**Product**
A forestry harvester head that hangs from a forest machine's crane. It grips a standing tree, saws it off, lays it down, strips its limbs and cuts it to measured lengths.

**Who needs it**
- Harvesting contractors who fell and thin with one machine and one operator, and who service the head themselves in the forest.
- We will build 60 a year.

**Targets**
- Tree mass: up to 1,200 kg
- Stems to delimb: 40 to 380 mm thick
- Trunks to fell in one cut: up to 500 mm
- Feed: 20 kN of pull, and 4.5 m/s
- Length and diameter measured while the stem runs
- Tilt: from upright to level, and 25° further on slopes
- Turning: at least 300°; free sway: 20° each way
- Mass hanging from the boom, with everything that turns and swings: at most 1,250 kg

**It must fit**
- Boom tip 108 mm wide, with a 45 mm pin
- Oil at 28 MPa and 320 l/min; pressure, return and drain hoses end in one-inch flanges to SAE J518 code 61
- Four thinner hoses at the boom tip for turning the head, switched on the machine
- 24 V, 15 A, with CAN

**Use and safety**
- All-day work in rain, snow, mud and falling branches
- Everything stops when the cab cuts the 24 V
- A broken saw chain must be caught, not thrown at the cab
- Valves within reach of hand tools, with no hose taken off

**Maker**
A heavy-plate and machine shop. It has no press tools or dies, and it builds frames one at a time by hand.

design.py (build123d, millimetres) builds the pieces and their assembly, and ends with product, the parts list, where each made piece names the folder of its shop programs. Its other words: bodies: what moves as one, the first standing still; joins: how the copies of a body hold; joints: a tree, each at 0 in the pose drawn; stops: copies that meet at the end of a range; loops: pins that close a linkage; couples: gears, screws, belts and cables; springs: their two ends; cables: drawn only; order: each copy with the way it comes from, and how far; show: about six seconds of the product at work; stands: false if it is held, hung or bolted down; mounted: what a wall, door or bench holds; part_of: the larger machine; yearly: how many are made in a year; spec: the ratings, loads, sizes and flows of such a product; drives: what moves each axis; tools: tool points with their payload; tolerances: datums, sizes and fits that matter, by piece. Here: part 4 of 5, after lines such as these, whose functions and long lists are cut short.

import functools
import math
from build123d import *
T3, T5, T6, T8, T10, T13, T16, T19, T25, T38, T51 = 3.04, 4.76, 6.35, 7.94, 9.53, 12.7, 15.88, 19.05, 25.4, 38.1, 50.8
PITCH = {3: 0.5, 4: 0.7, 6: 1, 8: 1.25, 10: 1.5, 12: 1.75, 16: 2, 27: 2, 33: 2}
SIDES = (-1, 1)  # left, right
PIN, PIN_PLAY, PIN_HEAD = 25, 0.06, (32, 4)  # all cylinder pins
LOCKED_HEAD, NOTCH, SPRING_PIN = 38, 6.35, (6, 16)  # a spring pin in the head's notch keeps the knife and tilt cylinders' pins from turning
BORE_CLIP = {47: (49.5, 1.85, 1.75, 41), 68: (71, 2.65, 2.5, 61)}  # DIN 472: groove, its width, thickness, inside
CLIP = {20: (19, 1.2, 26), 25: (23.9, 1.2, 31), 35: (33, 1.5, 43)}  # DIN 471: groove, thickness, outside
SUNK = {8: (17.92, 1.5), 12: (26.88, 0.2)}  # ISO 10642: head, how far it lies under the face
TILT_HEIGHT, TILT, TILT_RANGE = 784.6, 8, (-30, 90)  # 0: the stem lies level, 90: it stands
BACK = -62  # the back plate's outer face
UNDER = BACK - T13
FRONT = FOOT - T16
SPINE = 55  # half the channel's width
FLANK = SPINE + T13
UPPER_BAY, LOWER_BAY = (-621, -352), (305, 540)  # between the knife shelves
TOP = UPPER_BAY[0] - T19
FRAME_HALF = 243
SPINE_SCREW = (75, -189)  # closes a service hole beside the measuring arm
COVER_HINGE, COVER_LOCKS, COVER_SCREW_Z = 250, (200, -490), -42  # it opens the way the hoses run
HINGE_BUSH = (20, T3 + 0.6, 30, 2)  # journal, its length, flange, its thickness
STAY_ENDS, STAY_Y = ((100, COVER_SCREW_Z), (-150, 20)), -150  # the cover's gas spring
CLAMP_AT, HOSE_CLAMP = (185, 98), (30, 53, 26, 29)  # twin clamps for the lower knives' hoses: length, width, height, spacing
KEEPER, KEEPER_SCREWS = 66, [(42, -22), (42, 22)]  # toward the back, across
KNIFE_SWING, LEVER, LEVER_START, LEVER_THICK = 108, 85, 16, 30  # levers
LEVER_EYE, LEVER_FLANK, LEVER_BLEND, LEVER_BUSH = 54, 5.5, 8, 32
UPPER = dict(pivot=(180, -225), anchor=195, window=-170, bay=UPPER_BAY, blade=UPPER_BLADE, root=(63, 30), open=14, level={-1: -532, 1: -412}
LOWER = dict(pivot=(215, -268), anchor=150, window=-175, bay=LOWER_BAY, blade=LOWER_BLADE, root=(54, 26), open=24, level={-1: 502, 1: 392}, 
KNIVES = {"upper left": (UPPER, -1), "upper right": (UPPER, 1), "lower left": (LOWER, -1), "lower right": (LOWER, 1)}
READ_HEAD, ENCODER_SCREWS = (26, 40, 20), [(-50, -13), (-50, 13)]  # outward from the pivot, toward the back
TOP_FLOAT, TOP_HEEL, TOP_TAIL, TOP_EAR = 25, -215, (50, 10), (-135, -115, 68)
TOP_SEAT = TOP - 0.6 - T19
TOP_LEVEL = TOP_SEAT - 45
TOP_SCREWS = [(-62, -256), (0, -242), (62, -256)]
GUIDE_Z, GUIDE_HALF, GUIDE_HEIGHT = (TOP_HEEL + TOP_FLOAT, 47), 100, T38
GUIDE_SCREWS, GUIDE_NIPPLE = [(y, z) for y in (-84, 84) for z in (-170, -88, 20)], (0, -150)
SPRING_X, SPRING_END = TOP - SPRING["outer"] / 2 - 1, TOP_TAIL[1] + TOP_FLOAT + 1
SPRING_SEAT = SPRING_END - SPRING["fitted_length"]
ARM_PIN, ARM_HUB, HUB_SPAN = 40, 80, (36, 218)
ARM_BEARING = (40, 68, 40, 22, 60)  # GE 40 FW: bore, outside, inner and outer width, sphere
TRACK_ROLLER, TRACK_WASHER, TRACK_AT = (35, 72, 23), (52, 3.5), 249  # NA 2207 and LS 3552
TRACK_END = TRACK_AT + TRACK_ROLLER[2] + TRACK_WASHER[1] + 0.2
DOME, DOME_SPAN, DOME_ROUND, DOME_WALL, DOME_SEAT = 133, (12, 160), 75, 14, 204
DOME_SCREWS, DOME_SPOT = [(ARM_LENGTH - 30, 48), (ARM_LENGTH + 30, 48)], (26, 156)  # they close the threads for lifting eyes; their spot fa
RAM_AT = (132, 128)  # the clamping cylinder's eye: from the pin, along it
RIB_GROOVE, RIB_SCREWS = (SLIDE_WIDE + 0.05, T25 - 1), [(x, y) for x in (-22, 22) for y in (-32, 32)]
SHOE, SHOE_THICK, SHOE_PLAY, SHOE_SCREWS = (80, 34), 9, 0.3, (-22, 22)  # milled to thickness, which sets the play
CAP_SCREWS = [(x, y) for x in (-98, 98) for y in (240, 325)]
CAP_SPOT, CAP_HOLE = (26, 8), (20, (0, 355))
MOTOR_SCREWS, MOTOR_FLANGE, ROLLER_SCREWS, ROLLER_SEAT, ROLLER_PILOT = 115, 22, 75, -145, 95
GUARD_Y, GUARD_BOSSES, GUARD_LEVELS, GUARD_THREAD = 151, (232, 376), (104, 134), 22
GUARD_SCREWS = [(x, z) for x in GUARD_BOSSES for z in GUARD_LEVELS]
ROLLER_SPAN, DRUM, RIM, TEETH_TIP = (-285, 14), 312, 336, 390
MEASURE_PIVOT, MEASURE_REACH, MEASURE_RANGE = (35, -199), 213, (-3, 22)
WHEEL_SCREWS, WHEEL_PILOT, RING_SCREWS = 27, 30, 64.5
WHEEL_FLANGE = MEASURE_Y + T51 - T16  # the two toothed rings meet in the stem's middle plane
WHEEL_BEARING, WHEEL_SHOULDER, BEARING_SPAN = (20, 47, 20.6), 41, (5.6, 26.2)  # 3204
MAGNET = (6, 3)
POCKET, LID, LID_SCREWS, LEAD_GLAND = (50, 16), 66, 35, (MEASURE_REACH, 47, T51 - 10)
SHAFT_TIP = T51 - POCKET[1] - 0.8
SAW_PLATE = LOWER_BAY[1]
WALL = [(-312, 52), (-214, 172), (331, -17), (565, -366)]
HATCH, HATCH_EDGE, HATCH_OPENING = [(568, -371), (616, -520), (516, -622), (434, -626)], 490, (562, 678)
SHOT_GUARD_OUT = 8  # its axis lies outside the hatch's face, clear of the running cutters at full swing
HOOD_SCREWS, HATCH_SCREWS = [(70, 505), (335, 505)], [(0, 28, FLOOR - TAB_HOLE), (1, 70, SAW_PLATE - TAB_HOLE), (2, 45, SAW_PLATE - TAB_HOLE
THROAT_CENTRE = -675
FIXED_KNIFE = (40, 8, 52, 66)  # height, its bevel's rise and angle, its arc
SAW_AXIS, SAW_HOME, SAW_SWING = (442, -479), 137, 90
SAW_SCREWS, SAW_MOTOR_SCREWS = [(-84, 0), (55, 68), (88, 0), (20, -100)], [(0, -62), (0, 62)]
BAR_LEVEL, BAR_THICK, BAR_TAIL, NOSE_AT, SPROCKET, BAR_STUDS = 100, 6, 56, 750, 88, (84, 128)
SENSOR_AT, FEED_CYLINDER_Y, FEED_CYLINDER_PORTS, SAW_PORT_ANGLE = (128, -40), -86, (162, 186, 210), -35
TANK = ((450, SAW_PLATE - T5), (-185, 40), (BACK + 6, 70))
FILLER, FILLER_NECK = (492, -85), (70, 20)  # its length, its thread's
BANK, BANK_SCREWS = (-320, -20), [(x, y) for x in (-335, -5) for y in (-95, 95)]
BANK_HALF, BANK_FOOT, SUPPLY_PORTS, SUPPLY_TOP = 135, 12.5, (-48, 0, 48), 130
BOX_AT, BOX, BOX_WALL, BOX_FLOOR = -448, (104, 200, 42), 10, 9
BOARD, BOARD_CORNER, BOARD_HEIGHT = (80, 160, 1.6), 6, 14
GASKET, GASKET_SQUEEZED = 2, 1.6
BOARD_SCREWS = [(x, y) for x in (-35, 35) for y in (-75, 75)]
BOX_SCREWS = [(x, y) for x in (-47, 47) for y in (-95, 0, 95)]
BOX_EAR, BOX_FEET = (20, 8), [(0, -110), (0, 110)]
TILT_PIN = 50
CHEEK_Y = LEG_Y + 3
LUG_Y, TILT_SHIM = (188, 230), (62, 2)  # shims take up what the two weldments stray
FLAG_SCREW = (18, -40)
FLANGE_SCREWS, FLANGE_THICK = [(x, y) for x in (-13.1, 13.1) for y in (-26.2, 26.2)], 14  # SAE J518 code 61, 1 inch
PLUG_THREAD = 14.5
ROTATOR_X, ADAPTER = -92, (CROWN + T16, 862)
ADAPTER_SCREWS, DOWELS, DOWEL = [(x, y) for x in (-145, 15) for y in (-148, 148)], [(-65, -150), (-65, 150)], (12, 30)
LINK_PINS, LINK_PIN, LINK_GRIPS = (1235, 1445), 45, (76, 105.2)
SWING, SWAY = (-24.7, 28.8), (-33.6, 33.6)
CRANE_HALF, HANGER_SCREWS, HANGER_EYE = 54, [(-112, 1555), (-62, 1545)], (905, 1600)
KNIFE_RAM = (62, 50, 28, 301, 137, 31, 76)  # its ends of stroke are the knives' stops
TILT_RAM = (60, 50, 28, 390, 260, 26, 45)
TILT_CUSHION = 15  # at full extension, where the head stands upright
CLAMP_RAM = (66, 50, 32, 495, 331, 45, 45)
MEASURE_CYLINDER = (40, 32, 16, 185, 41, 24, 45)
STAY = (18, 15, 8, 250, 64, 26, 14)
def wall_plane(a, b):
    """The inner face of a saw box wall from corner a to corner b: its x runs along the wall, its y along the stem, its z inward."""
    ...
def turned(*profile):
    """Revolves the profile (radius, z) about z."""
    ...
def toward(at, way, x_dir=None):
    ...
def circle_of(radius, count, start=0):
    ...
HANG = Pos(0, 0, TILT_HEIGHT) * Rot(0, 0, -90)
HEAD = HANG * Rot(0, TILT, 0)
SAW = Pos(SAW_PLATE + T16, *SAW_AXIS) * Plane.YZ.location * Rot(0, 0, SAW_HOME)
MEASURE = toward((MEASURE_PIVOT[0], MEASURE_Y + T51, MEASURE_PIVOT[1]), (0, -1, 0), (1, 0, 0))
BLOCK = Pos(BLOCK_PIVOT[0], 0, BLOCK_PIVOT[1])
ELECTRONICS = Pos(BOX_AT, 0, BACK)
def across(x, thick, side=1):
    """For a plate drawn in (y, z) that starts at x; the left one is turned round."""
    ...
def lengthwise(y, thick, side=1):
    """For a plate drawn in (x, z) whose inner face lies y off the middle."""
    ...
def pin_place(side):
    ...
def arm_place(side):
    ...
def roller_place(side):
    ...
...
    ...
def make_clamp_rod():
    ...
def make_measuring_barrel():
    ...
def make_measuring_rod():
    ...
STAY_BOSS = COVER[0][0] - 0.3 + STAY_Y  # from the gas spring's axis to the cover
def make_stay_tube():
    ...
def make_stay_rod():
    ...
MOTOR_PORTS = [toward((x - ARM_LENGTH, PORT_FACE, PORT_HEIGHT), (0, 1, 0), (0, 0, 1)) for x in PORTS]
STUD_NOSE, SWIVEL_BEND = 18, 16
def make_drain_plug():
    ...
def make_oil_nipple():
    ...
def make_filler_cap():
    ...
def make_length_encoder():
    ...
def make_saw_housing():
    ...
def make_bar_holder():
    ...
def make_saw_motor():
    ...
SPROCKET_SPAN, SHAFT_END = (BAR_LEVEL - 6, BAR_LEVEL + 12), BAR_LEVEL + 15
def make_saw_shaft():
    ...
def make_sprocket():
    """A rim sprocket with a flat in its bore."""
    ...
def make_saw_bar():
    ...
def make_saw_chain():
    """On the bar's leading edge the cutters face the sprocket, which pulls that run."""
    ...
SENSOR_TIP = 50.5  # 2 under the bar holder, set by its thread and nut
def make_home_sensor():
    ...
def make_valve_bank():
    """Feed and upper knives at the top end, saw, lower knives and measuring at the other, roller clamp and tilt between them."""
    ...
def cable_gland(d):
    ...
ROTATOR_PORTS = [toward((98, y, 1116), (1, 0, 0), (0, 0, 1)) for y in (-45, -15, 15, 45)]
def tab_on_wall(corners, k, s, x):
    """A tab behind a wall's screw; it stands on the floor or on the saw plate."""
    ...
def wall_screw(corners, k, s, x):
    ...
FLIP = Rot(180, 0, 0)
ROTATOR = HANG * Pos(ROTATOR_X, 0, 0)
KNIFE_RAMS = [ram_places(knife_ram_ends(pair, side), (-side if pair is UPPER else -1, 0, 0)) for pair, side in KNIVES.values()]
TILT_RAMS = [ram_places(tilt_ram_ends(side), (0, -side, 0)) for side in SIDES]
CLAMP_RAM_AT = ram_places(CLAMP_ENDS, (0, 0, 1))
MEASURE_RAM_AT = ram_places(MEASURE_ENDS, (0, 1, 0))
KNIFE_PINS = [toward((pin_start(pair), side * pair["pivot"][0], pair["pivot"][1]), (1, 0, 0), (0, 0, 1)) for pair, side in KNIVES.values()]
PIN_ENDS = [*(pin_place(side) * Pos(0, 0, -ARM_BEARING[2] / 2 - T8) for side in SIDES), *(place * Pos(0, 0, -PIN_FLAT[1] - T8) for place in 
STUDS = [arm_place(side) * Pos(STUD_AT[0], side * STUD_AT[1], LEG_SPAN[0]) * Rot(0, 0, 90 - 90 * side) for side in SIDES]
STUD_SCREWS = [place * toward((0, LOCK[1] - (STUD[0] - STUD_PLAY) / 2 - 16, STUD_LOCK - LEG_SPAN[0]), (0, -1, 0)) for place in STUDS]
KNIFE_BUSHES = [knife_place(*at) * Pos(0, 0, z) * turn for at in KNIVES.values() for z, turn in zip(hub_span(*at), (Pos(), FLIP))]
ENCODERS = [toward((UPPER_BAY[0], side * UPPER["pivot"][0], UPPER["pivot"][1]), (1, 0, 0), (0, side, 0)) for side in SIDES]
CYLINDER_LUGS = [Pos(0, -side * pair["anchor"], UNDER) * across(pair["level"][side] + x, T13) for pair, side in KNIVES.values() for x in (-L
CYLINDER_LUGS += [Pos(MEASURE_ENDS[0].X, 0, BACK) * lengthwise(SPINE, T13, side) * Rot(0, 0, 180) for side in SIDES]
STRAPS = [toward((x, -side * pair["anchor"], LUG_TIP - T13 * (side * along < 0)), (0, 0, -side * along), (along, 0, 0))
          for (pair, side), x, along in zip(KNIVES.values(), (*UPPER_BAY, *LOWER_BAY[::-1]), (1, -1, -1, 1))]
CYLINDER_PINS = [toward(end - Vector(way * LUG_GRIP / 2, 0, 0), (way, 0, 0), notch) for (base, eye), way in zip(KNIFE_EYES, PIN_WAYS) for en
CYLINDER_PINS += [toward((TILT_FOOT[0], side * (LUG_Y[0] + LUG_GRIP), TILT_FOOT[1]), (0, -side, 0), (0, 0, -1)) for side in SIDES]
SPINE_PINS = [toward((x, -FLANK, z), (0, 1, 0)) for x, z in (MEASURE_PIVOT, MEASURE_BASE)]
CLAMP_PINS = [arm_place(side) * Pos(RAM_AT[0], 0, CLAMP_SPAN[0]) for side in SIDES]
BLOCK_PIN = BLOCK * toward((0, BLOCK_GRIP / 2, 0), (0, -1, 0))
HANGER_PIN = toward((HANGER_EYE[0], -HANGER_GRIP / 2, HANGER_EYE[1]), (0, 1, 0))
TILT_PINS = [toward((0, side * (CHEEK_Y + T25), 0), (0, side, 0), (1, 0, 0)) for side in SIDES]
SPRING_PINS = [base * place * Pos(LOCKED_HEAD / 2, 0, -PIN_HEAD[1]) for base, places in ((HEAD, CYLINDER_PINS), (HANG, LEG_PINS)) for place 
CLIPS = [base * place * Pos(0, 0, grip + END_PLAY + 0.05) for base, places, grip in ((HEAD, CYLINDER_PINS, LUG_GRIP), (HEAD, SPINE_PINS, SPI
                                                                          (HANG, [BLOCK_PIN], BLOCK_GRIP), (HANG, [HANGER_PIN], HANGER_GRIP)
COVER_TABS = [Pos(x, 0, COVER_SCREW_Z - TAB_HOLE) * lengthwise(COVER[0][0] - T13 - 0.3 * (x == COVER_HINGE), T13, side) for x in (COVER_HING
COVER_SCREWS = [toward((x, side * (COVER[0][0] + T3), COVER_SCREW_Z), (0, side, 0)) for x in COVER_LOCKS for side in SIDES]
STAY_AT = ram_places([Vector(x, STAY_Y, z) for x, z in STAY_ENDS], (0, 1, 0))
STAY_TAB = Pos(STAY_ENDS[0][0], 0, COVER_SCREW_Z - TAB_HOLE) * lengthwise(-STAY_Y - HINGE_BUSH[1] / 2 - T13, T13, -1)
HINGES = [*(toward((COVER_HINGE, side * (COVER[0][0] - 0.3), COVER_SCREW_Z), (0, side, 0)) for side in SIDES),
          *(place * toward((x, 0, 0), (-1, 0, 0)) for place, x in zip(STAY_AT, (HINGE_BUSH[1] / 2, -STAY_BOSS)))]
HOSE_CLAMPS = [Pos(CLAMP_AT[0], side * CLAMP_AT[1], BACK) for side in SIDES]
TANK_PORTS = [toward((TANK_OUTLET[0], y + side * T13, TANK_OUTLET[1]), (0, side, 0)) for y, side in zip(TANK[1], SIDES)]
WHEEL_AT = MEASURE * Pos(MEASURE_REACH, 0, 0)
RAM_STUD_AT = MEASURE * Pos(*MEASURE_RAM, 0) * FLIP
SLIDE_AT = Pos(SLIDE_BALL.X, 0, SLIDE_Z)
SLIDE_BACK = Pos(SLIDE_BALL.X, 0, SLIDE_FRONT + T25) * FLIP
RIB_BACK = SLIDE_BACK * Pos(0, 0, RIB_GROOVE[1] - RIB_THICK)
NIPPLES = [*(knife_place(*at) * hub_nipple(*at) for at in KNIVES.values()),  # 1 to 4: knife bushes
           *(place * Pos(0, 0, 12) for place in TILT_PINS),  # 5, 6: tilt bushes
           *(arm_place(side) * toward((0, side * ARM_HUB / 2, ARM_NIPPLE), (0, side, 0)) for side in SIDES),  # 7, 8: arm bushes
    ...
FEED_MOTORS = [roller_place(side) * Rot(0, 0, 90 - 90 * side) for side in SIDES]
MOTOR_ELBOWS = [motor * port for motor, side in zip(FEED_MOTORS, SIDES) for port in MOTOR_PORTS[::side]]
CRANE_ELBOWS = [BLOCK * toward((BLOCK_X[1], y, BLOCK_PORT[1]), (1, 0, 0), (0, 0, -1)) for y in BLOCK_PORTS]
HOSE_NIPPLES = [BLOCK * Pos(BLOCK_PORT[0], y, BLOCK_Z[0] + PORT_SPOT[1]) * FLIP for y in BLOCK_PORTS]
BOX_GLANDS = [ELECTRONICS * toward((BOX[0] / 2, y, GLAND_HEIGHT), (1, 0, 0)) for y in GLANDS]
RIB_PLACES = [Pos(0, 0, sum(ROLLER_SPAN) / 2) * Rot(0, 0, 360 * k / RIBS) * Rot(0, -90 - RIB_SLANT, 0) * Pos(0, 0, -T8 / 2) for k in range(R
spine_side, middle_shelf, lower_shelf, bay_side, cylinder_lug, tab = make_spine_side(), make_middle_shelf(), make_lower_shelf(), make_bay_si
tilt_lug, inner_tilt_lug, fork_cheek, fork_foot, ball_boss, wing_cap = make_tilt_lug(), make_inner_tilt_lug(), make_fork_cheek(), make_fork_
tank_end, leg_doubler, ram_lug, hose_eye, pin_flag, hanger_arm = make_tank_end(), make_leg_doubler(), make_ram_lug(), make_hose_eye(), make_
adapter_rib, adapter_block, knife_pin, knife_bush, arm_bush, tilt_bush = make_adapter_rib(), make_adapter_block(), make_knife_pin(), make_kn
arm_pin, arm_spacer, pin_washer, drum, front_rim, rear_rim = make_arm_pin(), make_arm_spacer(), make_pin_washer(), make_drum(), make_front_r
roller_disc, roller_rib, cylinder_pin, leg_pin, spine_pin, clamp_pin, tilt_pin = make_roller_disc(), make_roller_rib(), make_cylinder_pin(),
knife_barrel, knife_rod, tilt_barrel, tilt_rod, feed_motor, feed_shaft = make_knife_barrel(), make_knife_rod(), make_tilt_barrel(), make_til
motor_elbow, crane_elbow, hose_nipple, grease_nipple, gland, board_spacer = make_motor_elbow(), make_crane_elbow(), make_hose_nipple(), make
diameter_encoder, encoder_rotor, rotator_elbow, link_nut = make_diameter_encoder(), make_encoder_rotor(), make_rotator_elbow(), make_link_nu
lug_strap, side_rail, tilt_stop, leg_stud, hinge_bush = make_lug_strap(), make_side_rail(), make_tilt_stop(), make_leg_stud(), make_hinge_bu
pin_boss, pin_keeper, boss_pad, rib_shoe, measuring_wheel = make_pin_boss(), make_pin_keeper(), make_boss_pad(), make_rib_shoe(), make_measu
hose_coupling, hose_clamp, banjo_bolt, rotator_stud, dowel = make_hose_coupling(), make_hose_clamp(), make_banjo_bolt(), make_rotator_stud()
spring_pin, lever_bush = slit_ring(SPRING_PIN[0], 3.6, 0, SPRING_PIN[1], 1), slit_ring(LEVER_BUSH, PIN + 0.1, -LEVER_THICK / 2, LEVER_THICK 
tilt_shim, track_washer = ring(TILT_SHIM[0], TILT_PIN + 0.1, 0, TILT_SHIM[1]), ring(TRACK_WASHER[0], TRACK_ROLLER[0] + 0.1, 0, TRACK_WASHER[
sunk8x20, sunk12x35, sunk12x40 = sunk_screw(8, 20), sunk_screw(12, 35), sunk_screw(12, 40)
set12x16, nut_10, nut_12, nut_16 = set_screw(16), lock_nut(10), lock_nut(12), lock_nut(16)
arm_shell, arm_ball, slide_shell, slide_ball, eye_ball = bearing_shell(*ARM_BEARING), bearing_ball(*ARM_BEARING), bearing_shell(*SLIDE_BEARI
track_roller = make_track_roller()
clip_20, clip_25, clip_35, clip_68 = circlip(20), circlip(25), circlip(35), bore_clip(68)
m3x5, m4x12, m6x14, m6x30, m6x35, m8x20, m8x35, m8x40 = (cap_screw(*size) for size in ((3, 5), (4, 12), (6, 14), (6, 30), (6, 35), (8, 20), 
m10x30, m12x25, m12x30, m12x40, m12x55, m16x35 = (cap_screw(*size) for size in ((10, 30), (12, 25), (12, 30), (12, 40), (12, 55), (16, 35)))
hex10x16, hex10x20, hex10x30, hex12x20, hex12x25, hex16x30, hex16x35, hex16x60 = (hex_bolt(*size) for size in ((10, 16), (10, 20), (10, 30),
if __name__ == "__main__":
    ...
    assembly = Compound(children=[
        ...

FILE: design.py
        HANG * BLOCK * make_hose_block(),  # Hose block-1
        HANG * BLOCK_PIN * make_block_pin(),  # Block pin-1
        *[HANG * place * crane_elbow for place in CRANE_ELBOWS],  # Crane elbow
        *[HANG * place * Pos(x, y, FLANGE_THICK) * m10x30 for place in CRANE_ELBOWS for x, y in FLANGE_SCREWS],  # Flange screw
        *[HANG * place * hose_nipple for place in HOSE_NIPPLES],  # Hose nipple
        *[HEAD * places[0] * tilt_barrel for places in TILT_RAMS],  # Tilt barrel
        *[HEAD * places[1] * tilt_rod for places in TILT_RAMS],  # Tilt rod

        HEAD * Pos(0, 0, UNDER) * make_back_plate(),  # Back plate-1
        *[HEAD * lengthwise(SPINE, T13, side) * spine_side for side in SIDES],  # Spine side
        HEAD * make_front_plate(),  # Front plate-1
        HEAD * Pos(0, 0, FRONT - T10) * make_upper_wear_strip(),  # Upper wear strip-1
        HEAD * Pos(0, 0, FRONT - T10) * make_lower_wear_strip(),  # Lower wear strip-1
        HEAD * across(TOP, T19) * make_top_shelf(),  # Top shelf-1
        *[HEAD * across(UPPER_BAY[1], T16, side) * middle_shelf for side in SIDES],  # Middle shelf
        *[HEAD * across(LOWER_BAY[0] - T25, T25, side) * lower_shelf for side in SIDES],  # Lower shelf
        *[HEAD * lengthwise(FRAME_HALF - T13, T13, side) * bay_side for side in SIDES],  # Bay side
        *[HEAD * place * cylinder_lug for place in CYLINDER_LUGS],  # Cylinder lug
        *[HEAD * STRAPS[k] * lug_strap for k in (0, 2, 3)],  # Lug strap
        HEAD * STRAPS[1] * make_cranked_strap(),  # Cranked strap-1
        *[HEAD * lengthwise(FRAME_HALF - T25, T25, side) * side_rail for side in SIDES],  # Side rail
        *[HEAD * place * tab for place in [*COVER_TABS, *(tab_on_wall(HATCH, *screw) for screw in HATCH_SCREWS), STAY_TAB]],  # Tab
        *[HEAD * lengthwise(LUG_Y[1], T16, side) * tilt_lug for side in SIDES],  # Tilt lug
        *[HEAD * lengthwise(LUG_Y[0], T16, side) * inner_tilt_lug for side in SIDES],  # Inner tilt lug
        *[HEAD * lengthwise(LUG_Y[1] + T16, T19, side) * tilt_stop for side in SIDES],  # Tilt stop
        *[HEAD * lengthwise(CHEEK_Y, T25, side) * fork_cheek for side in SIDES],  # Fork cheek
        *[HEAD * (Pos(0, 0, UNDER - T38) if side > 0 else Pos(0, 0, UNDER) * FLIP) * fork_foot for side in SIDES],  # Fork foot
        *[HEAD * pin_place(side) * ball_boss for side in SIDES],  # Ball boss
        *[HEAD * pin_place(side) * (Pos(0, 0, WING_FACE - T16 - T6) if side > 0 else Pos(0, 0, WING_FACE - T16) * FLIP) * boss_pad for side in SIDES],  # Boss pad
        *[HEAD * cap_place(side) * wing_cap for side in SIDES],  # Wing cap
        *[HEAD * cap_place(side) * Pos(x, y, CAP_SPOT[1]) * hex12x20 for side in SIDES for x, y in CAP_SCREWS],  # Cap screw
        *[HEAD * place * tilt_pin for place in TILT_PINS],  # Tilt pin
        *[HEAD * lengthwise(LUG_Y[1] + T16, TILT_SHIM[1], side) * tilt_shim for side in SIDES],  # Tilt shim
        *[HEAD * lengthwise(CHEEK_Y + T25, T8, side) * pin_flag for side in SIDES],  # Pin flag
        *[HEAD * toward((FLAG_SCREW[0], side * (CHEEK_Y + T25 + T8), FLAG_SCREW[1]), (0, side, 0)) * m10x30 for side in SIDES],  # Flag screw

        HEAD * across(SAW_PLATE, T16) * make_saw_plate(),  # Saw plate-1
        *[HEAD * across(SAW_PLATE + T16, 0) * Pos(side * LOWER["pivot"][0], LOWER["pivot"][1]) * pin_boss for side in SIDES],  # Pin boss

        HEAD * Pos(0, 0, THROAT_CENTRE) * across(SAW_PLATE + T16, 0) * Rot(0, 0, 90 - FIXED_KNIFE[3] / 2) * make_fixed_knife(),  # Fixed knife-1
        HEAD * make_saw_wall(),  # Saw wall-1
        HEAD * make_saw_floor(),  # Saw floor-1
        HEAD * FLOOR_END.location * make_floor_end(),  # Floor end-1
        HEAD * make_saw_hatch(),  # Saw hatch-1
        HEAD * wall_plane(*HATCH[2:]).location * toward((math.dist(*HATCH[2:]) + math.sqrt((T51 / 2) ** 2 - SHOT_GUARD_OUT**2), SAW_PLATE + T16 + 6, -T8 - SHOT_GUARD_OUT), (0, 1, 0)) * make_shot_guard(),  # Shot guard-1
        *[HEAD * wall_screw(HATCH, *screw) * hex10x20 for screw in HATCH_SCREWS],  # Hatch screw
        HEAD * make_hood_top(),  # Hood top-1
        HEAD * make_hood_wall(),  # Hood wall-1
        HEAD * wall_plane(*WALL[2:]).location * make_hood_strap(),  # Hood strap-1
        *[HEAD * wall_screw(WALL, 2, *screw) * hex10x20 for screw in HOOD_SCREWS],  # Hood screw
        HEAD * make_tank_shell(),  # Tank shell-1
        *[HEAD * lengthwise(y, T13) * tank_end for y in (TANK[1][0] - T13, TANK[1][1])],  # Tank end
        HEAD * across(TANK[0][1], T5) * make_tank_back(),  # Tank back-1
        HEAD * TANK_PORTS[0] * make_drain_plug(),  # Drain plug-1
        HEAD * TANK_PORTS[1] * make_oil_nipple(),  # Oil nipple-1
        HEAD * Pos(*FILLER, TANK[2][1] + T5) * make_filler_neck(),  # Filler neck-1
        HEAD * Pos(*FILLER, TANK[2][1] + T5 + FILLER_NECK[0]) * make_filler_cap(),  # Filler cap-1
        HEAD * SAW * make_saw_housing(),  # Saw housing-1
        HEAD * SAW * make_bar_holder(),  # Bar holder-1
        *[HEAD * SAW * Pos(x, y, -T16) * FLIP * m12x30 for x, y in SAW_SCREWS],  # Saw screw
        HEAD * SAW * make_saw_motor(),  # Saw motor-1
        HEAD * SAW * make_saw_shaft(),  # Saw shaft-1
        *[HEAD * SAW * Pos(x, y, -16) * FLIP * m12x30 for x, y in SAW_MOTOR_SCREWS],  # Saw motor screw
        HEAD * SAW * make_sprocket(),  # Sprocket-1
        HEAD * SAW * Pos(0, 0, SPROCKET_SPAN[1]) * make_chain_catcher(),  # Chain catcher-1
        HEAD * SAW * Pos(0, 0, SPROCKET_SPAN[1] + 25) * m8x40,  # Catcher screw-1
        HEAD * SAW * Pos(0, 0, BAR_LEVEL) * make_saw_bar(),  # Saw bar-1
        HEAD * SAW * Pos(NOSE_AT, 0, BAR_LEVEL) * ring(SPROCKET, 30.1, 2, 4),  # Nose wheel-1
        HEAD * SAW * Pos(0, 0, BAR_LEVEL - 1) * make_saw_chain(),  # Saw chain-1
        HEAD * SAW * Pos(0, 0, BAR_LEVEL + BAR_THICK) * make_bar_clamp(),  # Bar clamp-1
        *[HEAD * SAW * Pos(x, 0, BAR_LEVEL + BAR_THICK + T10) * nut_12 for x in BAR_STUDS],  # Bar nut
        HEAD * SAW * Pos(*SENSOR_AT, 0) * make_home_sensor(),  # Home sensor-1

        HEAD * knife_place(UPPER, -1) * make_upper_left_knife(),  # Upper left knife-1
        HEAD * knife_place(UPPER, 1) * make_upper_right_knife(),  # Upper right knife-1
        HEAD * knife_place(LOWER, -1) * make_lower_left_knife(),  # Lower left knife-1
        HEAD * knife_place(LOWER, 1) * make_lower_right_knife(),  # Lower right knife-1
        *[HEAD * place * knife_pin for place in KNIFE_PINS],  # Knife pin
        *[HEAD * place * knife_bush for place in KNIFE_BUSHES],  # Knife bush
        *[HEAD * place * Pos(0, 0, -T8) * pin_keeper for place in KNIFE_PINS],  # Pin keeper
        *[HEAD * place * Pos(x, y, -T8) * FLIP * hex10x20 for place in KNIFE_PINS for x, y in KEEPER_SCREWS],  # Keeper screw
        *[HEAD * place * FLIP * hex16x30 for place in PIN_ENDS[2:]],  # Knife pin screw
        *[HEAD * knife_place(*at) * lever_bush_place(*at) * lever_bush for at in KNIVES.values()],  # Lever bush
        *[HEAD * places[0] * knife_barrel for places in KNIFE_RAMS],  # Knife barrel
        *[HEAD * places[1] * knife_rod for places in KNIFE_RAMS],  # Knife rod
        *[HEAD * place * cylinder_pin for place in CYLINDER_PINS],  # Cylinder pin
        *[place * spring_pin for place in SPRING_PINS],  # Spring pin
        *[place * clip_25 for place in CLIPS],  # Circlip 25
        *[HEAD * place * grease_nipple for place in NIPPLES],  # Grease nipple
        *[HEAD * place * diameter_encoder for place in ENCODERS],  # Diameter encoder
        *[HEAD * KNIFE_BUSHES[k] * encoder_rotor for k in (0, 2)],  # Encoder rotor
        *[HEAD * place * Pos(x, y, -T19) * FLIP * m6x30 for place in ENCODERS for x, y in ENCODER_SCREWS],  # Encoder screw
        HEAD * across(TOP_LEVEL, 0) * make_top_knife(),  # Top knife-1
        HEAD * across(TOP_SEAT, T19) * make_top_slide(),  # Top slide-1
        *[HEAD * across(TOP_SEAT + T19 - SUNK[12][1], 0) * Pos(y, z) * sunk12x35 for y, z in TOP_SCREWS],  # Top knife screw
        HEAD * across(TOP, 0) * make_top_guide(),  # Top guide-1
        *[HEAD * across(TOP - GUIDE_HEIGHT, 0) * Pos(y, z) * FLIP * m12x55 for y, z in GUIDE_SCREWS],  # Guide screw
        HEAD * Pos(SPRING_X, 0, SPRING_SEAT) * make_top_spring(),  # Top spring-1

        HEAD * arm_place(-1) * make_left_arm(),  # Left arm-1
        HEAD * arm_place(1) * make_right_arm(),  # Right arm-1
        HEAD * arm_place(-1) * make_left_guard(),  # Left guard-1
        HEAD * arm_place(1) * make_right_guard(),  # Right guard-1
        *[HEAD * arm_place(side) * toward((x, side * (GUARD_Y + T8), z), (0, side, 0)) * hex12x25 for side in SIDES for x, z in GUARD_SCREWS],  # Guard screw
        *[HEAD * arm_place(side) * Pos(x, side * y, DOME_SPOT[1]) * hex12x20 for side in SIDES for x, y in DOME_SCREWS],  # Dome screw
        *[HEAD * pin_place(side) * place * arm_bush for side in SIDES for place in (Pos(0, 0, HUB_SPAN[0]), Pos(0, 0, HUB_SPAN[1]) * FLIP)],  # Arm bush
        *[HEAD * pin_place(side) * arm_pin for side in SIDES],  # Arm pin
        *[HEAD * pin_place(side) * arm_shell for side in SIDES],  # Arm bearing shell
        *[HEAD * pin_place(side) * arm_ball for side in SIDES],  # Arm bearing ball
        *[HEAD * pin_place(side) * Pos(0, 0, -ARM_BEARING[3] / 2 - BORE_CLIP[68][2] - 0.1) * clip_68 for side in SIDES],  # Circlip 68
        *[HEAD * pin_place(side) * Pos(0, 0, ARM_BEARING[2] / 2) * arm_spacer for side in SIDES],  # Arm spacer
        *[HEAD * place * pin_washer for place in PIN_ENDS],  # Pin washer
        *[HEAD * place * FLIP * m16x35 for place in PIN_ENDS[:2]],  # Arm pin screw
        *[HEAD * pin_place(side) * Pos(0, 0, TRACK_AT) * track_roller for side in SIDES],  # Track roller
        *[HEAD * pin_place(side) * Pos(0, 0, TRACK_END - TRACK_WASHER[1]) * track_washer for side in SIDES],  # Track washer
        *[HEAD * pin_place(side) * Pos(0, 0, TRACK_END + 0.15) * clip_35 for side in SIDES],  # Circlip 35
        *[HEAD * place * leg_stud for place in STUDS],  # Leg stud
        *[HEAD * place * set12x16 for place in STUD_SCREWS],  # Stud screw
        HEAD * SLIDE_BACK * make_slide(),  # Slide-1
        HEAD * RIB_BACK * make_slide_rib(),  # Slide rib-1
        *[HEAD * RIB_BACK * Pos(x, y, SUNK[12][1]) * FLIP * sunk12x40 for x, y in RIB_SCREWS],  # Rib screw
        *[HEAD * RIB_BACK * place * rib_shoe for place in SHOES],  # Rib shoe
        *[HEAD * RIB_BACK * place * Pos(x, 0, SHOE_THICK - SUNK[8][1]) * sunk8x20 for place in SHOES for x in SHOE_SCREWS],  # Shoe screw
        *[HEAD * SLIDE_AT * Pos(0, side * SLIDE_BALL.Y, 0) * slide_shell for side in SIDES],  # Slide bearing shell
        *[HEAD * arm_place(side) * Pos(STUD_AT[0], side * STUD_AT[1], STUD_RISE) * slide_ball for side in SIDES],  # Slide bearing ball
        HEAD * CLAMP_RAM_AT[0] * make_clamp_barrel(),  # Clamp barrel-1
        HEAD * CLAMP_RAM_AT[1] * make_clamp_rod(),  # Clamp rod-1
        *[HEAD * arm_place(side) * Pos(RAM_AT[0], 0, RAM_AT[1]) * eye_ball for side in SIDES],  # Clamp eye ball
        *[HEAD * place * clamp_pin for place in CLAMP_PINS],  # Clamp pin
        *[HEAD * place * feed_motor for place in FEED_MOTORS],  # Feed motor
        *[HEAD * roller_place(side) * feed_shaft for side in SIDES],  # Feed shaft
        *[HEAD * roller_place(side) * Pos(x, y, DOME_SPAN[0] - MOTOR_FLANGE) * FLIP * m12x40 for side in SIDES for x, y in circle_of(MOTOR_SCREWS, 8, 22.5)],  # Motor screw
        *[HEAD * place * motor_elbow for place in MOTOR_ELBOWS],  # Motor elbow
        *[HEAD * place * banjo_bolt for place in MOTOR_ELBOWS],  # Banjo bolt
        *[HEAD * roller_place(side) * Pos(0, 0, ROLLER_SPAN[0] + T10) * drum for side in SIDES],  # Drum
        *[HEAD * roller_place(side) * Pos(0, 0, ROLLER_SPAN[0]) * front_rim for side in SIDES],  # Front rim
        *[HEAD * roller_place(side) * Pos(0, 0, ROLLER_SPAN[1] - T10) * rear_rim for side in SIDES],  # Rear rim
        *[HEAD * roller_place(side) * Pos(0, 0, ROLLER_SEAT - T13) * roller_disc for side in SIDES],  # Roller disc
        *[HEAD * roller_place(side) * place * roller_rib for side in SIDES for place in RIB_PLACES],  # Roller rib
        *[HEAD * roller_place(side) * Pos(x, y, ROLLER_SEAT - T13) * FLIP * m16x35 for side in SIDES for x, y in circle_of(ROLLER_SCREWS, 8)],  # Roller screw

        HEAD * MEASURE * make_measuring_arm(),  # Measuring arm-1
        HEAD * toward((MEASURE_PIVOT[0], 0.5 - SPINE, MEASURE_PIVOT[1]), (0, 1, 0)) * make_measuring_sleeve(),  # Measuring sleeve-1
        *[HEAD * place * spine_pin for place in SPINE_PINS],  # Spine pin
        *[HEAD * toward((SPINE_SCREW[0], side * FLANK, SPINE_SCREW[1]), (0, side, 0)) * hex10x16 for side in SIDES],  # Spine screw
        HEAD * RAM_STUD_AT * make_ram_stud(),  # Ram stud-1
        *[HEAD * place * clip_20 for place in (RAM_STUD_AT * Pos(0, 0, RAM_STUD_GRIP + 0.25), WHEEL_AT * Pos(0, 0, BEARING_SPAN[1] + 0.15), RAM_STUD_AT * FLIP * Pos(0, 0, T51 + 0.75))],  # Circlip 20
        HEAD * MEASURE_RAM_AT[0] * make_measuring_barrel(),  # Measuring barrel-1
        HEAD * MEASURE_RAM_AT[1] * make_measuring_rod(),  # Measuring rod-1
        HEAD * WHEEL_AT * ring(WHEEL_BEARING[1], 28.7, *BEARING_SPAN),  # Wheel bearing outer-1
        HEAD * WHEEL_AT * ring(28.6, WHEEL_BEARING[0], *BEARING_SPAN),  # Wheel bearing inner-1
        HEAD * WHEEL_AT * Pos(0, 0, BEARING_SPAN[0] - BORE_CLIP[47][2] - 0.05) * bore_clip(47),  # Circlip 47-1
        HEAD * WHEEL_AT * make_wheel_shaft(),  # Wheel shaft-1
        *[HEAD * WHEEL_AT * Pos(0, 0, WHEEL_FLANGE + k * T16) * Rot(0, 0, 30 * k) * measuring_wheel for k in (0, 1)],  # Measuring wheel
        HEAD * WHEEL_AT * Pos(0, 0, WHEEL_FLANGE - T6) * make_wheel_web(),  # Wheel web-1
        *[HEAD * WHEEL_AT * Pos(x, y, WHEEL_FLANGE - T6) * FLIP * m6x35 for x, y in circle_of(RING_SCREWS, 6)],  # Ring screw
        *[HEAD * WHEEL_AT * Pos(x, y, WHEEL_FLANGE - T6) * FLIP * m6x14 for x, y in circle_of(WHEEL_SCREWS, 4)],  # Wheel screw
        HEAD * WHEEL_AT * Pos(0, 0, SHAFT_TIP - MAGNET[1]) * turned((0, 0), (MAGNET[0] / 2, 0), (MAGNET[0] / 2, MAGNET[1]), (0, MAGNET[1])),  # Magnet-1
        HEAD * WHEEL_AT * Pos(0, 0, T51) * make_length_encoder(),  # Length encoder-1
        HEAD * WHEEL_AT * Pos(0, 0, T51) * make_lid_gasket(),  # Lid gasket-1
        HEAD * WHEEL_AT * Pos(0, 0, T51 + GASKET_SQUEEZED) * make_encoder_lid(),  # Encoder lid-1
        *[HEAD * WHEEL_AT * Pos(x, y, T51 + GASKET_SQUEEZED + T3) * m4x12 for x, y in [*circle_of(LID_SCREWS, 4, 45), *circle_of(12, 2)]],  # Lid screw
        HEAD * MEASURE * toward(LEAD_GLAND, (0, 1, 0)) * cable_gland(12),  # Lead gland-1

        HEAD * Pos(0, 0, BACK) * make_valve_bank(),  # Valve bank-1
        *[HEAD * Pos(x, y, BACK + BANK_FOOT) * m12x25 for x, y in BANK_SCREWS],  # Bank screw
        *[HEAD * place * hose_clamp for place in HOSE_CLAMPS],  # Hose clamp
        *[HEAD * place * Pos(0, 0, HOSE_CLAMP[2]) * m8x35 for place in HOSE_CLAMPS],  # Clamp screw
        HEAD * ELECTRONICS * make_electronics_box(),  # Electronics box-1
        *[HEAD * ELECTRONICS * Pos(x, y, BOX_EAR[1]) * m8x20 for x, y in BOX_FEET],  # Foot screw
        *[HEAD * ELECTRONICS * Pos(x, y, BOX_FLOOR) * board_spacer for x, y in BOARD_SCREWS],  # Board spacer
        HEAD * ELECTRONICS * Pos(0, 0, BOARD_HEIGHT) * make_board(),  # Board-1
        *[HEAD * ELECTRONICS * Pos(x, y, BOARD_HEIGHT + BOARD[2]) * m3x5 for x, y in BOARD_SCREWS],  # Board screw
        HEAD * ELECTRONICS * Pos(0, 0, BOX[2]) * make_box_gasket(),  # Box gasket-1
        HEAD * ELECTRONICS * Pos(0, 0, BOX[2] + GASKET_SQUEEZED) * make_box_lid(),  # Box lid-1
        *[HEAD * ELECTRONICS * Pos(x, y, BOX[2] + GASKET_SQUEEZED + T3) * m4x12 for x, y in BOX_SCREWS],  # Box screw
        *[HEAD * place * gland for place in BOX_GLANDS],  # Gland
        HEAD * make_cover_shell(),  # Cover shell-1
        HEAD * make_cover_nose(),  # Cover nose-1
        HEAD * make_cover_tail(),  # Cover tail-1
        HEAD * make_hose_hood(),  # Hose hood-1
        *[HEAD * place * hex10x16 for place in COVER_SCREWS],  # Cover screw
        *[HEAD * place * hinge_bush for place in HINGES],  # Hinge bush
        *[HEAD * place * Pos(0, 0, HINGE_BUSH[1] + HINGE_BUSH[3]) * hex10x16 for place in HINGES],  # Hinge screw
        HEAD * STAY_AT[0] * make_stay_tube(),  # Stay tube-1
        HEAD * STAY_AT[1] * make_stay_rod(),  # Stay rod-1
    ])


# ---- the product ----
def head(*point):
    return list(spot(HEAD, *point))


def hang(*point):
    return list(spot(HANG, *point))


def each(name, *numbers):
    return [f"{name}-{k}" for k in numbers]


def first(name, count, start=1):
    return each(name, *range(start, start + count))


def one(*names):
    return [f"{name}-1" for name in names]


RED, BLACK, DARK, WORN = "#d8242c paint", "#17181b paint", "#2c2d32 paint", "#4b4948 paint"
S355, WEAR, BRONZE, ALLOY, CAST = "structural steel S355", "wear steel 450 HB", "phosphor bronze", "alloy steel 42CrMo4", "cast steel"
MADE = {
    (S355, RED): ["Left leg", "Right leg", "Leg doubler", "Tilt back", "Crown", "Ram lug", "Hose eye", "Bracket foot", "Hose bracket", "Bracket roof", "Plug guard", "Plug guard side", "Back plate", "Spine side", "Top shelf",
                  "Middle shelf", "Lower shelf", "Bay side", "Cylinder lug", "Tab", "Tilt lug", "Inner tilt lug", "Fork cheek", "Fork foot", "Saw plate", "Saw wall", "Hood top", "Hood wall", "Hood strap", "Tank shell", "Tank end",
                  "Tank back", "Pin boss", "Filler neck", "Left guard", "Right guard", "Lug strap", "Cranked strap", "Side rail", "Tilt stop"],
    (S355, BLACK): ["Cover shell", "Cover nose", "Cover tail", "Hose hood"],
    (S355, DARK): ["Hanger arm", "Hanger brace", "Adapter foot", "Adapter rib", "Adapter block", "Adapter top", "Front plate", "Ball boss", "Boss pad", "Top slide", "Top guide", "Drum", "Roller disc"],
    (S355, WORN): ["Front rim", "Rear rim", "Floor end", "Saw hatch"],
    (S355, "#84282a paint"): ["Saw floor"],
    (S355, "zinc steel"): ["Pin flag", "Pin washer", "Pin keeper", "Hose block", "Measuring arm", "Wheel web", "Encoder lid", "Bar clamp", "Arm spacer", "Hinge bush"],
    (WEAR, "steel"): ["Upper wear strip", "Lower wear strip", "Measuring wheel", "Slide", "Slide rib"],
    (WEAR, WORN): ["Fixed knife", "Shot guard", "Roller rib"],
    (CAST, RED): ["Left arm", "Right arm"],
    (ALLOY, RED): ["Wing cap"],
    (ALLOY, "#3a3938 paint"): ["Upper left knife", "Upper right knife", "Lower left knife", "Lower right knife", "Top knife"],
    (ALLOY, "zinc steel"): ["Cylinder pin", "Leg pin", "Spine pin", "Clamp pin", "Block pin", "Hanger pin", "Tilt pin", "Arm pin", "Ram stud", "Chain catcher", "Leg stud"],
    ("hardened shaft steel", "steel"): ["Knife pin"],
    ("stainless steel 316", "stainless steel"): ["Wheel shaft"],
    (BRONZE, "bronze"): ["Knife bush", "Arm bush", "Tilt bush", "Measuring sleeve", "Rib shoe"],
    ("spring steel", "blackened steel"): ["Top spring"],
    ("aluminium 6061-T6", "aluminium"): ["Electronics box"],
    ("aluminium 5052-H32", "aluminium"): ["Box lid"],
    ("rubber NBR", "black rubber"): ["Box gasket", "Lid gasket"],
    ("FR4", "green plastic"): ["Board"],
}
# Screws are of class 10.9 and, unless a lock nut holds them, are set with thread-locking compound.
STANDARD = {
    "ISO4017 M16x60": ["Rotator screw"], "ISO4017 M16x35": ["Hanger screw"], "ISO4017 M16x30": ["Knife pin screw"], "ISO4017 M12x25": ["Guard screw"], "ISO4017 M12x20": ["Cap screw", "Dome screw"], "ISO4017 M10x30": ["Bracket screw"],
    "ISO4017 M10x20": ["Hatch screw", "Hood screw", "Keeper screw"], "ISO4017 M10x16": ["Hinge screw", "Cover screw", "Spine screw"],
    "ISO4762 M16x35": ["Arm pin screw", "Roller screw", "Adapter screw"], "ISO4762 M12x55": ["Guide screw"], "ISO4762 M12x40": ["Motor screw"], "ISO4762 M12x30": ["Saw screw", "Saw motor screw"], "ISO4762 M12x25": ["Bank screw"],
    "ISO4762 M10x30": ["Flag screw", "Flange screw"], "ISO4762 M8x40": ["Catcher screw"], "ISO4762 M8x35": ["Clamp screw"], "ISO4762 M8x20": ["Foot screw"], "ISO4762 M6x35": ["Ring screw"], "ISO4762 M6x30": ["Encoder screw"],
    "ISO4762 M6x14": ["Wheel screw"], "ISO4762 M4x12": ["Box screw", "Lid screw"], "ISO4762 M3x5": ["Board screw"],
    "ISO10642 M12x40": ["Rib screw"], "ISO10642 M12x35": ["Top knife screw"], "ISO10642 M8x20": ["Shoe screw"], "ISO4026 M12x16": ["Stud screw"],
    "ISO7040 M16": ["Rotator nut"], "ISO7040 M12": ["Bar nut"], "ISO7040 M10": ["Bracket nut"],
    "ISO4035 M16x1.5": ["Plug nut"],
    "MAGNET 6x3": ["Magnet"], "GLAND M16": ["Gland"], "GLAND M12": ["Lead gland"],
}


def thread(male, d, place, length, fine=None):
    """From a place's origin along its -z."""
    return {"male": male, "d": d, "pitch": fine or PITCH[d], "from": list(place.position), "to": list(spot(place, 0, 0, -length))}


def unit(name, finish, grams=None, *threads, **more):
    return {"bought": name, "finish": finish, "material": "steel", **({"grams": grams} if grams else {}), **({"threads": list(threads)} if threads else {}), **more}


ROTATOR_UNIT, FEED_UNIT, SAW_UNIT = "rotator, hydraulic vane motor 25 MPa 2.5 kNm with flange", "radial piston feed motor 560 cc 28 MPa", "saw unit with rack cylinder, chain tensioner and oil pump"
SAW_MOTOR_UNIT, BAR_UNIT = "bent-axis saw motor 20 cc 28 MPa", "harvester saw bar 750 mm with nose wheel"
KNIFE_UNIT, TILT_UNIT, CLAMP_UNIT, MEASURE_UNIT = (f"hydraulic cylinder {ram[1]}/{ram[2]} x {ram[4]} 28 MPa" + ", eyes with hardened bushes and grease nipples" * (ram is not MEASURE_CYLINDER)
                                                   + f", end cushion {TILT_CUSHION} mm at full extension for 42 MPa" * (ram is TILT_RAM) for ram in (KNIFE_RAM, TILT_RAM, CLAMP_RAM, MEASURE_CYLINDER))
STAY_UNIT = f"gas spring {STAY[0]}/{STAY[2]} x {STAY[4]} 400 N"
BOUGHT = {
    "Crane tip": unit("boom tip of the carrier's crane", DARK, 15000, *(thread(False, 16, toward((x - ROTATOR_X, CRANE_HALF, z), (0, 1, 0)), 2 * CRANE_HALF) for x, z in HANGER_SCREWS)),
    **{name: unit("pair of linked lifting rings 14 mm", "#4a3c36 paint") for name in ("Eye ring", "Hose ring")},
    "Hose coupling": unit("screw coupling 1 inch with ferrule", "zinc steel"),
    "Swing link": unit("braked swing link 45/45", DARK, 17000),
    **{f"{name} link pin": unit(f"link pin 45 x {2 * half:.0f}", "zinc steel", None, thread(True, 27, Pos(0, 0, half + 10), 10)) for name, half in zip(("Lower", "Upper"), LINK_GRIPS)},
    "Link nut": unit("flange lock nut M27x2", "zinc steel", None, thread(False, 27, Pos(0, 0, 10), 10)),
    "Rotator case": unit(ROTATOR_UNIT, DARK, 38000, *(thread(False, 16, place, 14, 1.5) for place in ROTATOR_PORTS)),
    "Rotator stud": unit("straight stud fitting M16x1.5 with seal and 24 degree cone", "zinc steel", 45, thread(True, 16, Pos(), 10, 1.5), thread(True, 16, Pos(0, 0, STUD_NOSE), 10, 1.5)),
    "Rotator elbow": unit("hose elbow with swivel nut M16x1.5 and ferrule", "zinc steel", 130, thread(False, 16, Pos(), 8, 1.5)),
    "Harness plug": unit("sealed bulkhead connector 7 poles, 16 A on two, angled, M16x1.5", "zinc steel", 600, thread(True, 16, Pos(), PLUG_THREAD, 1.5)),
    "Rotator shaft": unit(ROTATOR_UNIT, DARK, 16000),
    "Crane elbow": unit("flange elbow SAE 1 inch code 61 with O-ring and hose ferrule", "zinc steel", 1500),
    "Hose nipple": unit("hose fitting M33x2 to ISO 6149-2 with O-ring and ferrule", "zinc steel", 550, thread(True, 33, Pos(0, 0, -4), 12)),
    "Motor elbow": unit("banjo hose fitting 27 with sealing rings and ferrule", "zinc steel", 550),
    "Banjo bolt": unit("banjo bolt M27x2", "zinc steel", 260, thread(True, 27, Pos(0, 0, 4), 20)),
    "Filler cap": unit("filler plug M27x2 with seal and inward breather valve", "blackened steel", None, thread(True, 27, Pos(), 14)),
    "Drain plug": unit("screw plug M12x1.5 with seal", "zinc steel", None, thread(True, 12, Pos(), 12, 1.5)),
    "Oil nipple": unit("hose fitting M12x1.5 with seal and ferrule", "zinc steel", None, thread(True, 12, Pos(), 12, 1.5)),
    "Hose clamp": unit("twin hose clamp DIN 3015-3, 12 mm", "black plastic", material="PP"),
    "Spring pin": unit(f"spring pin ISO 8752 {SPRING_PIN[0]} x {SPRING_PIN[1]}", "blackened steel"),
    "Dowel": unit(f"spring pin ISO 8752 {DOWEL[0]} x {DOWEL[1]}", "blackened steel"),
    "Lever bush": unit(f"hardened tension bush DIN 1498 {PIN}/{LEVER_BUSH} x {LEVER_THICK}", "blackened steel"),
    "Tilt shim": unit(f"shim ring DIN 988 {TILT_PIN} x {TILT_SHIM[0]} x {TILT_SHIM[1]}", "steel"),
    "Stay tube": unit(STAY_UNIT, BLACK), "Stay rod": unit(STAY_UNIT, "chrome", None, thread(False, 10, toward((-STAY_BOSS, 0, 0), (-1, 0, 0)), 32)),
    "Grease nipple": unit("grease nipple DIN 71412 A M8", "zinc steel", None, thread(True, 8, Pos(), 7)),
    "Tilt barrel": unit(TILT_UNIT, BLACK), "Tilt rod": unit(TILT_UNIT, "chrome"),
    "Knife barrel": unit(KNIFE_UNIT, BLACK), "Knife rod": unit(KNIFE_UNIT, "chrome"),
    "Clamp barrel": unit(CLAMP_UNIT, BLACK), "Clamp rod": unit(CLAMP_UNIT, "chrome"), "Clamp eye ball": unit(CLAMP_UNIT, "steel"),
    "Measuring barrel": unit(MEASURE_UNIT, BLACK), "Measuring rod": unit(MEASURE_UNIT, "chrome"),
    "Feed motor": unit(FEED_UNIT, BLACK, 33000, *(thread(False, 27, place, 20) for place in MOTOR_PORTS)),
    "Feed shaft": unit(FEED_UNIT, DARK, 9000, *(thread(False, 16, Pos(x, y, ROLLER_SEAT + 24.5), 24.5) for x, y in circle_of(ROLLER_SCREWS, 8))),

    "Saw housing": unit(SAW_UNIT, DARK, 18000, *(thread(False, 12, Pos(x, y, 0) * FLIP, 18) for x, y in SAW_SCREWS + SAW_MOTOR_SCREWS)),
    "Bar holder": unit(SAW_UNIT, DARK, 11000, *(thread(True, 12, Pos(x, 0, BAR_LEVEL + 33), 27) for x in BAR_STUDS)),
    "Saw motor": unit(SAW_MOTOR_UNIT, BLACK, 6000),
    "Saw shaft": unit(SAW_MOTOR_UNIT, "steel", 1000, thread(False, 8, Pos(0, 0, SHAFT_END), 22)),
    "Sprocket": unit("harvester sprocket 0.404 inch 14 teeth", "steel"),
    "Saw bar": unit(BAR_UNIT, "#b8a23a paint"), "Nose wheel": unit(BAR_UNIT, "steel"),
    "Saw chain": unit("saw chain 0.404 inch 2.0 mm", "steel"),
    "Home sensor": unit("inductive proximity switch M12x1 24 V, range 4 mm", "zinc steel", 40, thread(True, 12, Pos(0, 0, SENSOR_TIP), SENSOR_TIP + T16, 1)),
    "Diameter encoder": unit("potted magnetic read head 24 V 1024 pulses, air gap to 2 mm", "zinc steel", 120, *(thread(False, 6, Pos(x, y, 0) * FLIP, 14) for x, y in ENCODER_SCREWS)),
    "Encoder rotor": unit("magnetic pole ring 72/60 x 7 in a stainless sheath", "steel", 55),
    "Length encoder": unit("magnetic encoder 24 V 256 pulses", "aluminium", 60, *(thread(False, 4, Pos(x, y, 0), 10) for x, y in circle_of(12, 2))),
    **{f"Arm bearing {name}": unit("sealed maintenance-free spherical plain bearing GE 40 FW-2RS", "steel") for name in ("shell", "ball")},
    **{f"Slide bearing {name}": unit("sealed spherical plain bearing GEH 35 ES-2RS", "steel") for name in ("shell", "ball")},
    **{f"Wheel bearing {name}": unit("sealed double-row ball bearing 3204-2RS", "steel") for name in ("outer", "inner")},
    "Track roller": unit("sealed track roller NA 2207 2RS", "steel"), "Track washer": unit("hardened thrust washer LS 3552", "steel"),
    **{f"Circlip {d}": unit(f"circlip DIN 471 {d} x {CLIP[d][1]}", "blackened steel") for d in CLIP},
    **{f"Circlip {d}": unit(f"circlip DIN 472 {d} x {BORE_CLIP[d][2]}", "blackened steel") for d in BORE_CLIP},
    "Valve bank": unit("sectional valve bank 320 l/min 28 MPa with 24 V solenoids, saw feed spool with two coils and both cylinder ports shut in neutral", DARK, 65000),
    "Board spacer": unit("hexagon spacer M3 x 5, male and female", "zinc steel", 1, thread(True, 3, Pos(), 4), thread(False, 3, Pos(0, 0, BOARD_HEIGHT - BOX_FLOOR), 4.6)),
}
pieces = {name: {"folder": name.lower().replace(" ", "_"), "material": material, "finish": finish} for (material, finish), names in MADE.items() for name in names}
pieces |= {name: {"bought": size} for size, names in STANDARD.items() for name in names} | BOUGHT

HANDS = (("left", -1, 1), ("right", 1, 2))
COVER_SCREW_NAMES = [f"{hand} {end} cover screw" for end in ("tail", "nose") for hand, *_ in HANDS]
FRAME_PLATES = [*one("Back plate", "Front plate", "Upper wear strip", "Lower wear strip", "Top shelf", "Saw plate", "Fixed knife", "Saw wall", "Saw floor", "Floor end", "Tank shell", "Tank back", "Filler neck"), *first("Cylinder lug", 10),
                *first("Tab", 10), *first("Lug strap", 3), "Cranked strap-1",
                *(c for name in ("Side rail", "Tilt stop", "Spine side", "Middle shelf", "Lower shelf", "Bay side", "Tilt lug", "Inner tilt lug", "Fork cheek", "Fork foot", "Ball boss", "Boss pad", "Pin boss", "Tank end") for c in first(name, 2))]
bodies = {
    "crane": one("Crane tip"),
    "hose ring": one("Eye ring", "Hose ring"),  # the two swing as one
    "link": [*one("Swing link", "Upper link pin"), "Link nut-2"],
    "rotator case": [*one("Rotator case", "Lower link pin", "Link nut"), *first("Rotator stud", 4), *first("Rotator elbow", 4)],
    "tilt frame": [*one("Rotator shaft", "Adapter foot", "Adapter top", "Left leg", "Right leg", "Tilt back", "Crown", "Bracket foot", "Hose bracket", "Bracket roof", "Plug guard", "Plug guard side", "Harness plug", "Plug nut", "Block pin"),
                   *first("Rotator screw", 6), *first("Rotator nut", 6), *first("Dowel", 2), *first("Adapter rib", 4), *first("Adapter block", 6), *first("Adapter screw", 4), *first("Leg doubler", 2), *first("Ram lug", 4), *first("Hose eye", 4), *first("Tilt bush", 2),
                   *first("Leg pin", 2), *first("Spring pin", 2, 11), *first("Bracket screw", 6), *first("Bracket nut", 6), *first("Circlip 25", 3, 15)],
    "hose block": [*one("Hose block"), *first("Crane elbow", 3), *first("Flange screw", 12), *first("Hose nipple", 3)],
    "frame": [*FRAME_PLATES, *one("Saw hatch", "Shot guard", "Hood top", "Hood wall", "Hood strap", "Filler cap", "Saw housing", "Saw motor", "Home sensor", "Top guide", "Top spring", "Valve bank", "Electronics box", "Board",
                                  "Box gasket", "Box lid", "Drain plug", "Oil nipple"),
              *(c for name, count in (("Wing cap", 2), ("Cap screw", 8), ("Tilt pin", 2), ("Pin flag", 2), ("Flag screw", 2), ("Hatch screw", 3), ("Hood screw", 2), ("Saw screw", 4), ("Saw motor screw", 2), ("Tilt shim", 2),
                                      ("Diameter encoder", 2), ("Encoder screw", 4), ("Guide screw", 6), ("Arm bearing shell", 2), ("Circlip 68", 2), ("Spine pin", 2), ("Spine screw", 2), ("Bank screw", 4), ("Foot screw", 2), ("Board spacer", 4), ("Board screw", 4),
                                      ("Box screw", 6), ("Gland", 6), ("Hose clamp", 2), ("Clamp screw", 2), ("Hinge bush", 3), ("Hinge screw", 3),
                                      ("Knife pin", 4), ("Pin keeper", 4), ("Keeper screw", 8), ("Knife pin screw", 4)) for c in first(name, count)),
              *(c for name in ("Cylinder pin", "Spring pin", "Circlip 25") for c in each(name, 1, 3, 5, 7, 9, 10)), *each("Circlip 25", 11, 12), *first("Pin washer", 4, 3), *each("Grease nipple", 5, 6, 15, 16, 17, 18, 19)],
    "cover": one("Cover shell", "Cover nose", "Cover tail", "Hose hood"),
    **{name: each("Cover screw", k) for k, name in enumerate(COVER_SCREW_NAMES, 1)},
    "stay barrel": one("Stay tube"), "stay rod": ["Stay rod-1", "Hinge bush-4", "Hinge screw-4"],
    "top knife": [*one("Top knife", "Top slide"), *first("Top knife screw", 3)],
    "slide": [*one("Slide", "Slide rib"), *first("Rib screw", 4), *first("Rib shoe", 4), *first("Shoe screw", 8), *first("Slide bearing shell", 2), *first("Grease nipple", 2, 13)],
    "clamp barrel": one("Clamp barrel"), "clamp rod": one("Clamp rod"),
    "measuring arm": [*one("Measuring arm", "Measuring sleeve", "Ram stud", "Circlip 20", "Length encoder", "Lid gasket", "Encoder lid", "Lead gland", "Wheel bearing outer", "Circlip 47"), "Circlip 20-3", *first("Lid screw", 6)],
    "measuring wheel": [*one("Wheel shaft", "Wheel web", "Magnet", "Wheel bearing inner"), "Circlip 20-2", *first("Measuring wheel", 2), *first("Ring screw", 6), *first("Wheel screw", 4)],
    "measuring barrel": one("Measuring barrel"), "measuring rod": one("Measuring rod"),
    "saw bar": [*one("Bar holder", "Saw bar", "Saw chain", "Bar clamp"), *first("Bar nut", 2)],
    "sprocket": one("Saw shaft", "Sprocket", "Chain catcher", "Catcher screw"),
    "nose wheel": one("Nose wheel"),
}


def joint(name, kind, on, moves, place, axis=(0, 0, 1), limits=None, **more):
    return {"name": name, "type": kind, "on": on, "moves": moves, "at": list(place.position), "axis": way(place, *axis), **({"range": list(limits)} if limits else {}), **more}


def ram_joints(name, on, ram, places, moved):
    """A cylinder between two bodies: its barrel swings, its rod slides, and the rod's eye closes the loop."""
    base, eye = (HEAD * place for place in places)
    out = (eye.position - base.position).length - ram[3]
    joints.extend([joint(f"{name} barrel", "hinge", on, f"{name} barrel", base, (1, 0, 0)), joint(f"{name} rod", "slide", f"{name} barrel", f"{name} rod", base, limits=(-out, ram[4] - out))])
    loops.append({"between": [f"{name} rod", moved], "at": list(eye.position), "axis": way(eye, 1, 0, 0)})


def drive(name, by, rated, peak, speed, brake=True):
    """Peak is what 28 MPa gives where the lever is shortest under load, less friction."""
    return {"joint": name, "by": by, "rated": rated, "peak": peak, "speed": speed, "brake": brake}  # no axis has a friction brake: oil behind the closed valve holds it


def cover_angle(length):
    """Between the gas spring's ends, seen from the cover's hinge."""
    a, b = (math.dist(end, (COVER_HINGE, COVER_SCREW_Z)) for end in STAY_ENDS)
    return math.degrees(math.acos((a * a + b * b - length * length) / (2 * a * b)))


COVER_OPEN, UNSCREWED = cover_angle(STAY[3] + STAY[4]) - cover_angle(math.dist(*STAY_ENDS)), 9 * 360
CLAMP_OUT = (CLAMP_ENDS[0] - CLAMP_ENDS[1]).length - CLAMP_RAM[3]
joints = [
    joint("hose ring", "hinge", "crane", "hose ring", HANG * HANGER_PIN * Pos(0, 0, HANGER_GRIP / 2), slack=True),
    joint("swing", "hinge", "crane", "link", ROTATOR * Pos(0, 0, LINK_PINS[1]), (0, 1, 0), SWING, holds_by="load"),
    joint("sway", "hinge", "link", "rotator case", ROTATOR * Pos(0, 0, LINK_PINS[0]), (1, 0, 0), SWAY, holds_by="load"),
    joint("rotator", "hinge", "rotator case", "tilt frame", ROTATOR * Pos(0, 0, 1000), limits=(-180, 180)),  # endless in itself; the hoses limit it
    joint("hose block", "hinge", "tilt frame", "hose block", HANG * BLOCK, (0, 1, 0), (-25, 1.5), holds_by="load"),
    joint("tilt", "hinge", "tilt frame", "frame", HANG, (0, 1, 0), [a - TILT for a in TILT_RANGE]),
    joint("cover", "hinge", "frame", "cover", HEAD * Pos(COVER_HINGE, 0, COVER_SCREW_Z), (0, 1, 0), (0, COVER_OPEN), holds_by=one("Stay tube", "Stay rod"), after=dict.fromkeys(COVER_SCREW_NAMES, UNSCREWED)),
    *(joint(name, "screw", "frame", name, HEAD * place, limits=(0, UNSCREWED), pitch=PITCH[10], comes_out=True) for name, place in zip(COVER_SCREW_NAMES, COVER_SCREWS)),
    joint("top knife", "slide", "frame", "top knife", HEAD * Pos(TOP_SEAT, 0, TOP_HEEL), limits=(0, TOP_FLOAT)),
    joint("slide", "slide", "frame", "slide", HEAD * SLIDE_AT, (-1, 0, 0), (-1, 76)),
    joint("measuring arm", "hinge", "frame", "measuring arm", HEAD * MEASURE, (0, 0, -1), MEASURE_RANGE),
    joint("measuring wheel", "hinge", "measuring arm", "measuring wheel", HEAD * WHEEL_AT),
    joint("saw swing", "hinge", "frame", "saw bar", HEAD * SAW, limits=(0, SAW_SWING)),
    joint("sprocket", "hinge", "frame", "sprocket", HEAD * SAW),
    joint("nose wheel", "hinge", "saw bar", "nose wheel", HEAD * SAW * Pos(NOSE_AT, 0, BAR_LEVEL)),
]
loops = [{"between": ["clamp rod", "left arm"], "type": "ball", "at": head(*CLAMP_ENDS[1]), "axis": way(HEAD, 0, 0, 1)}]
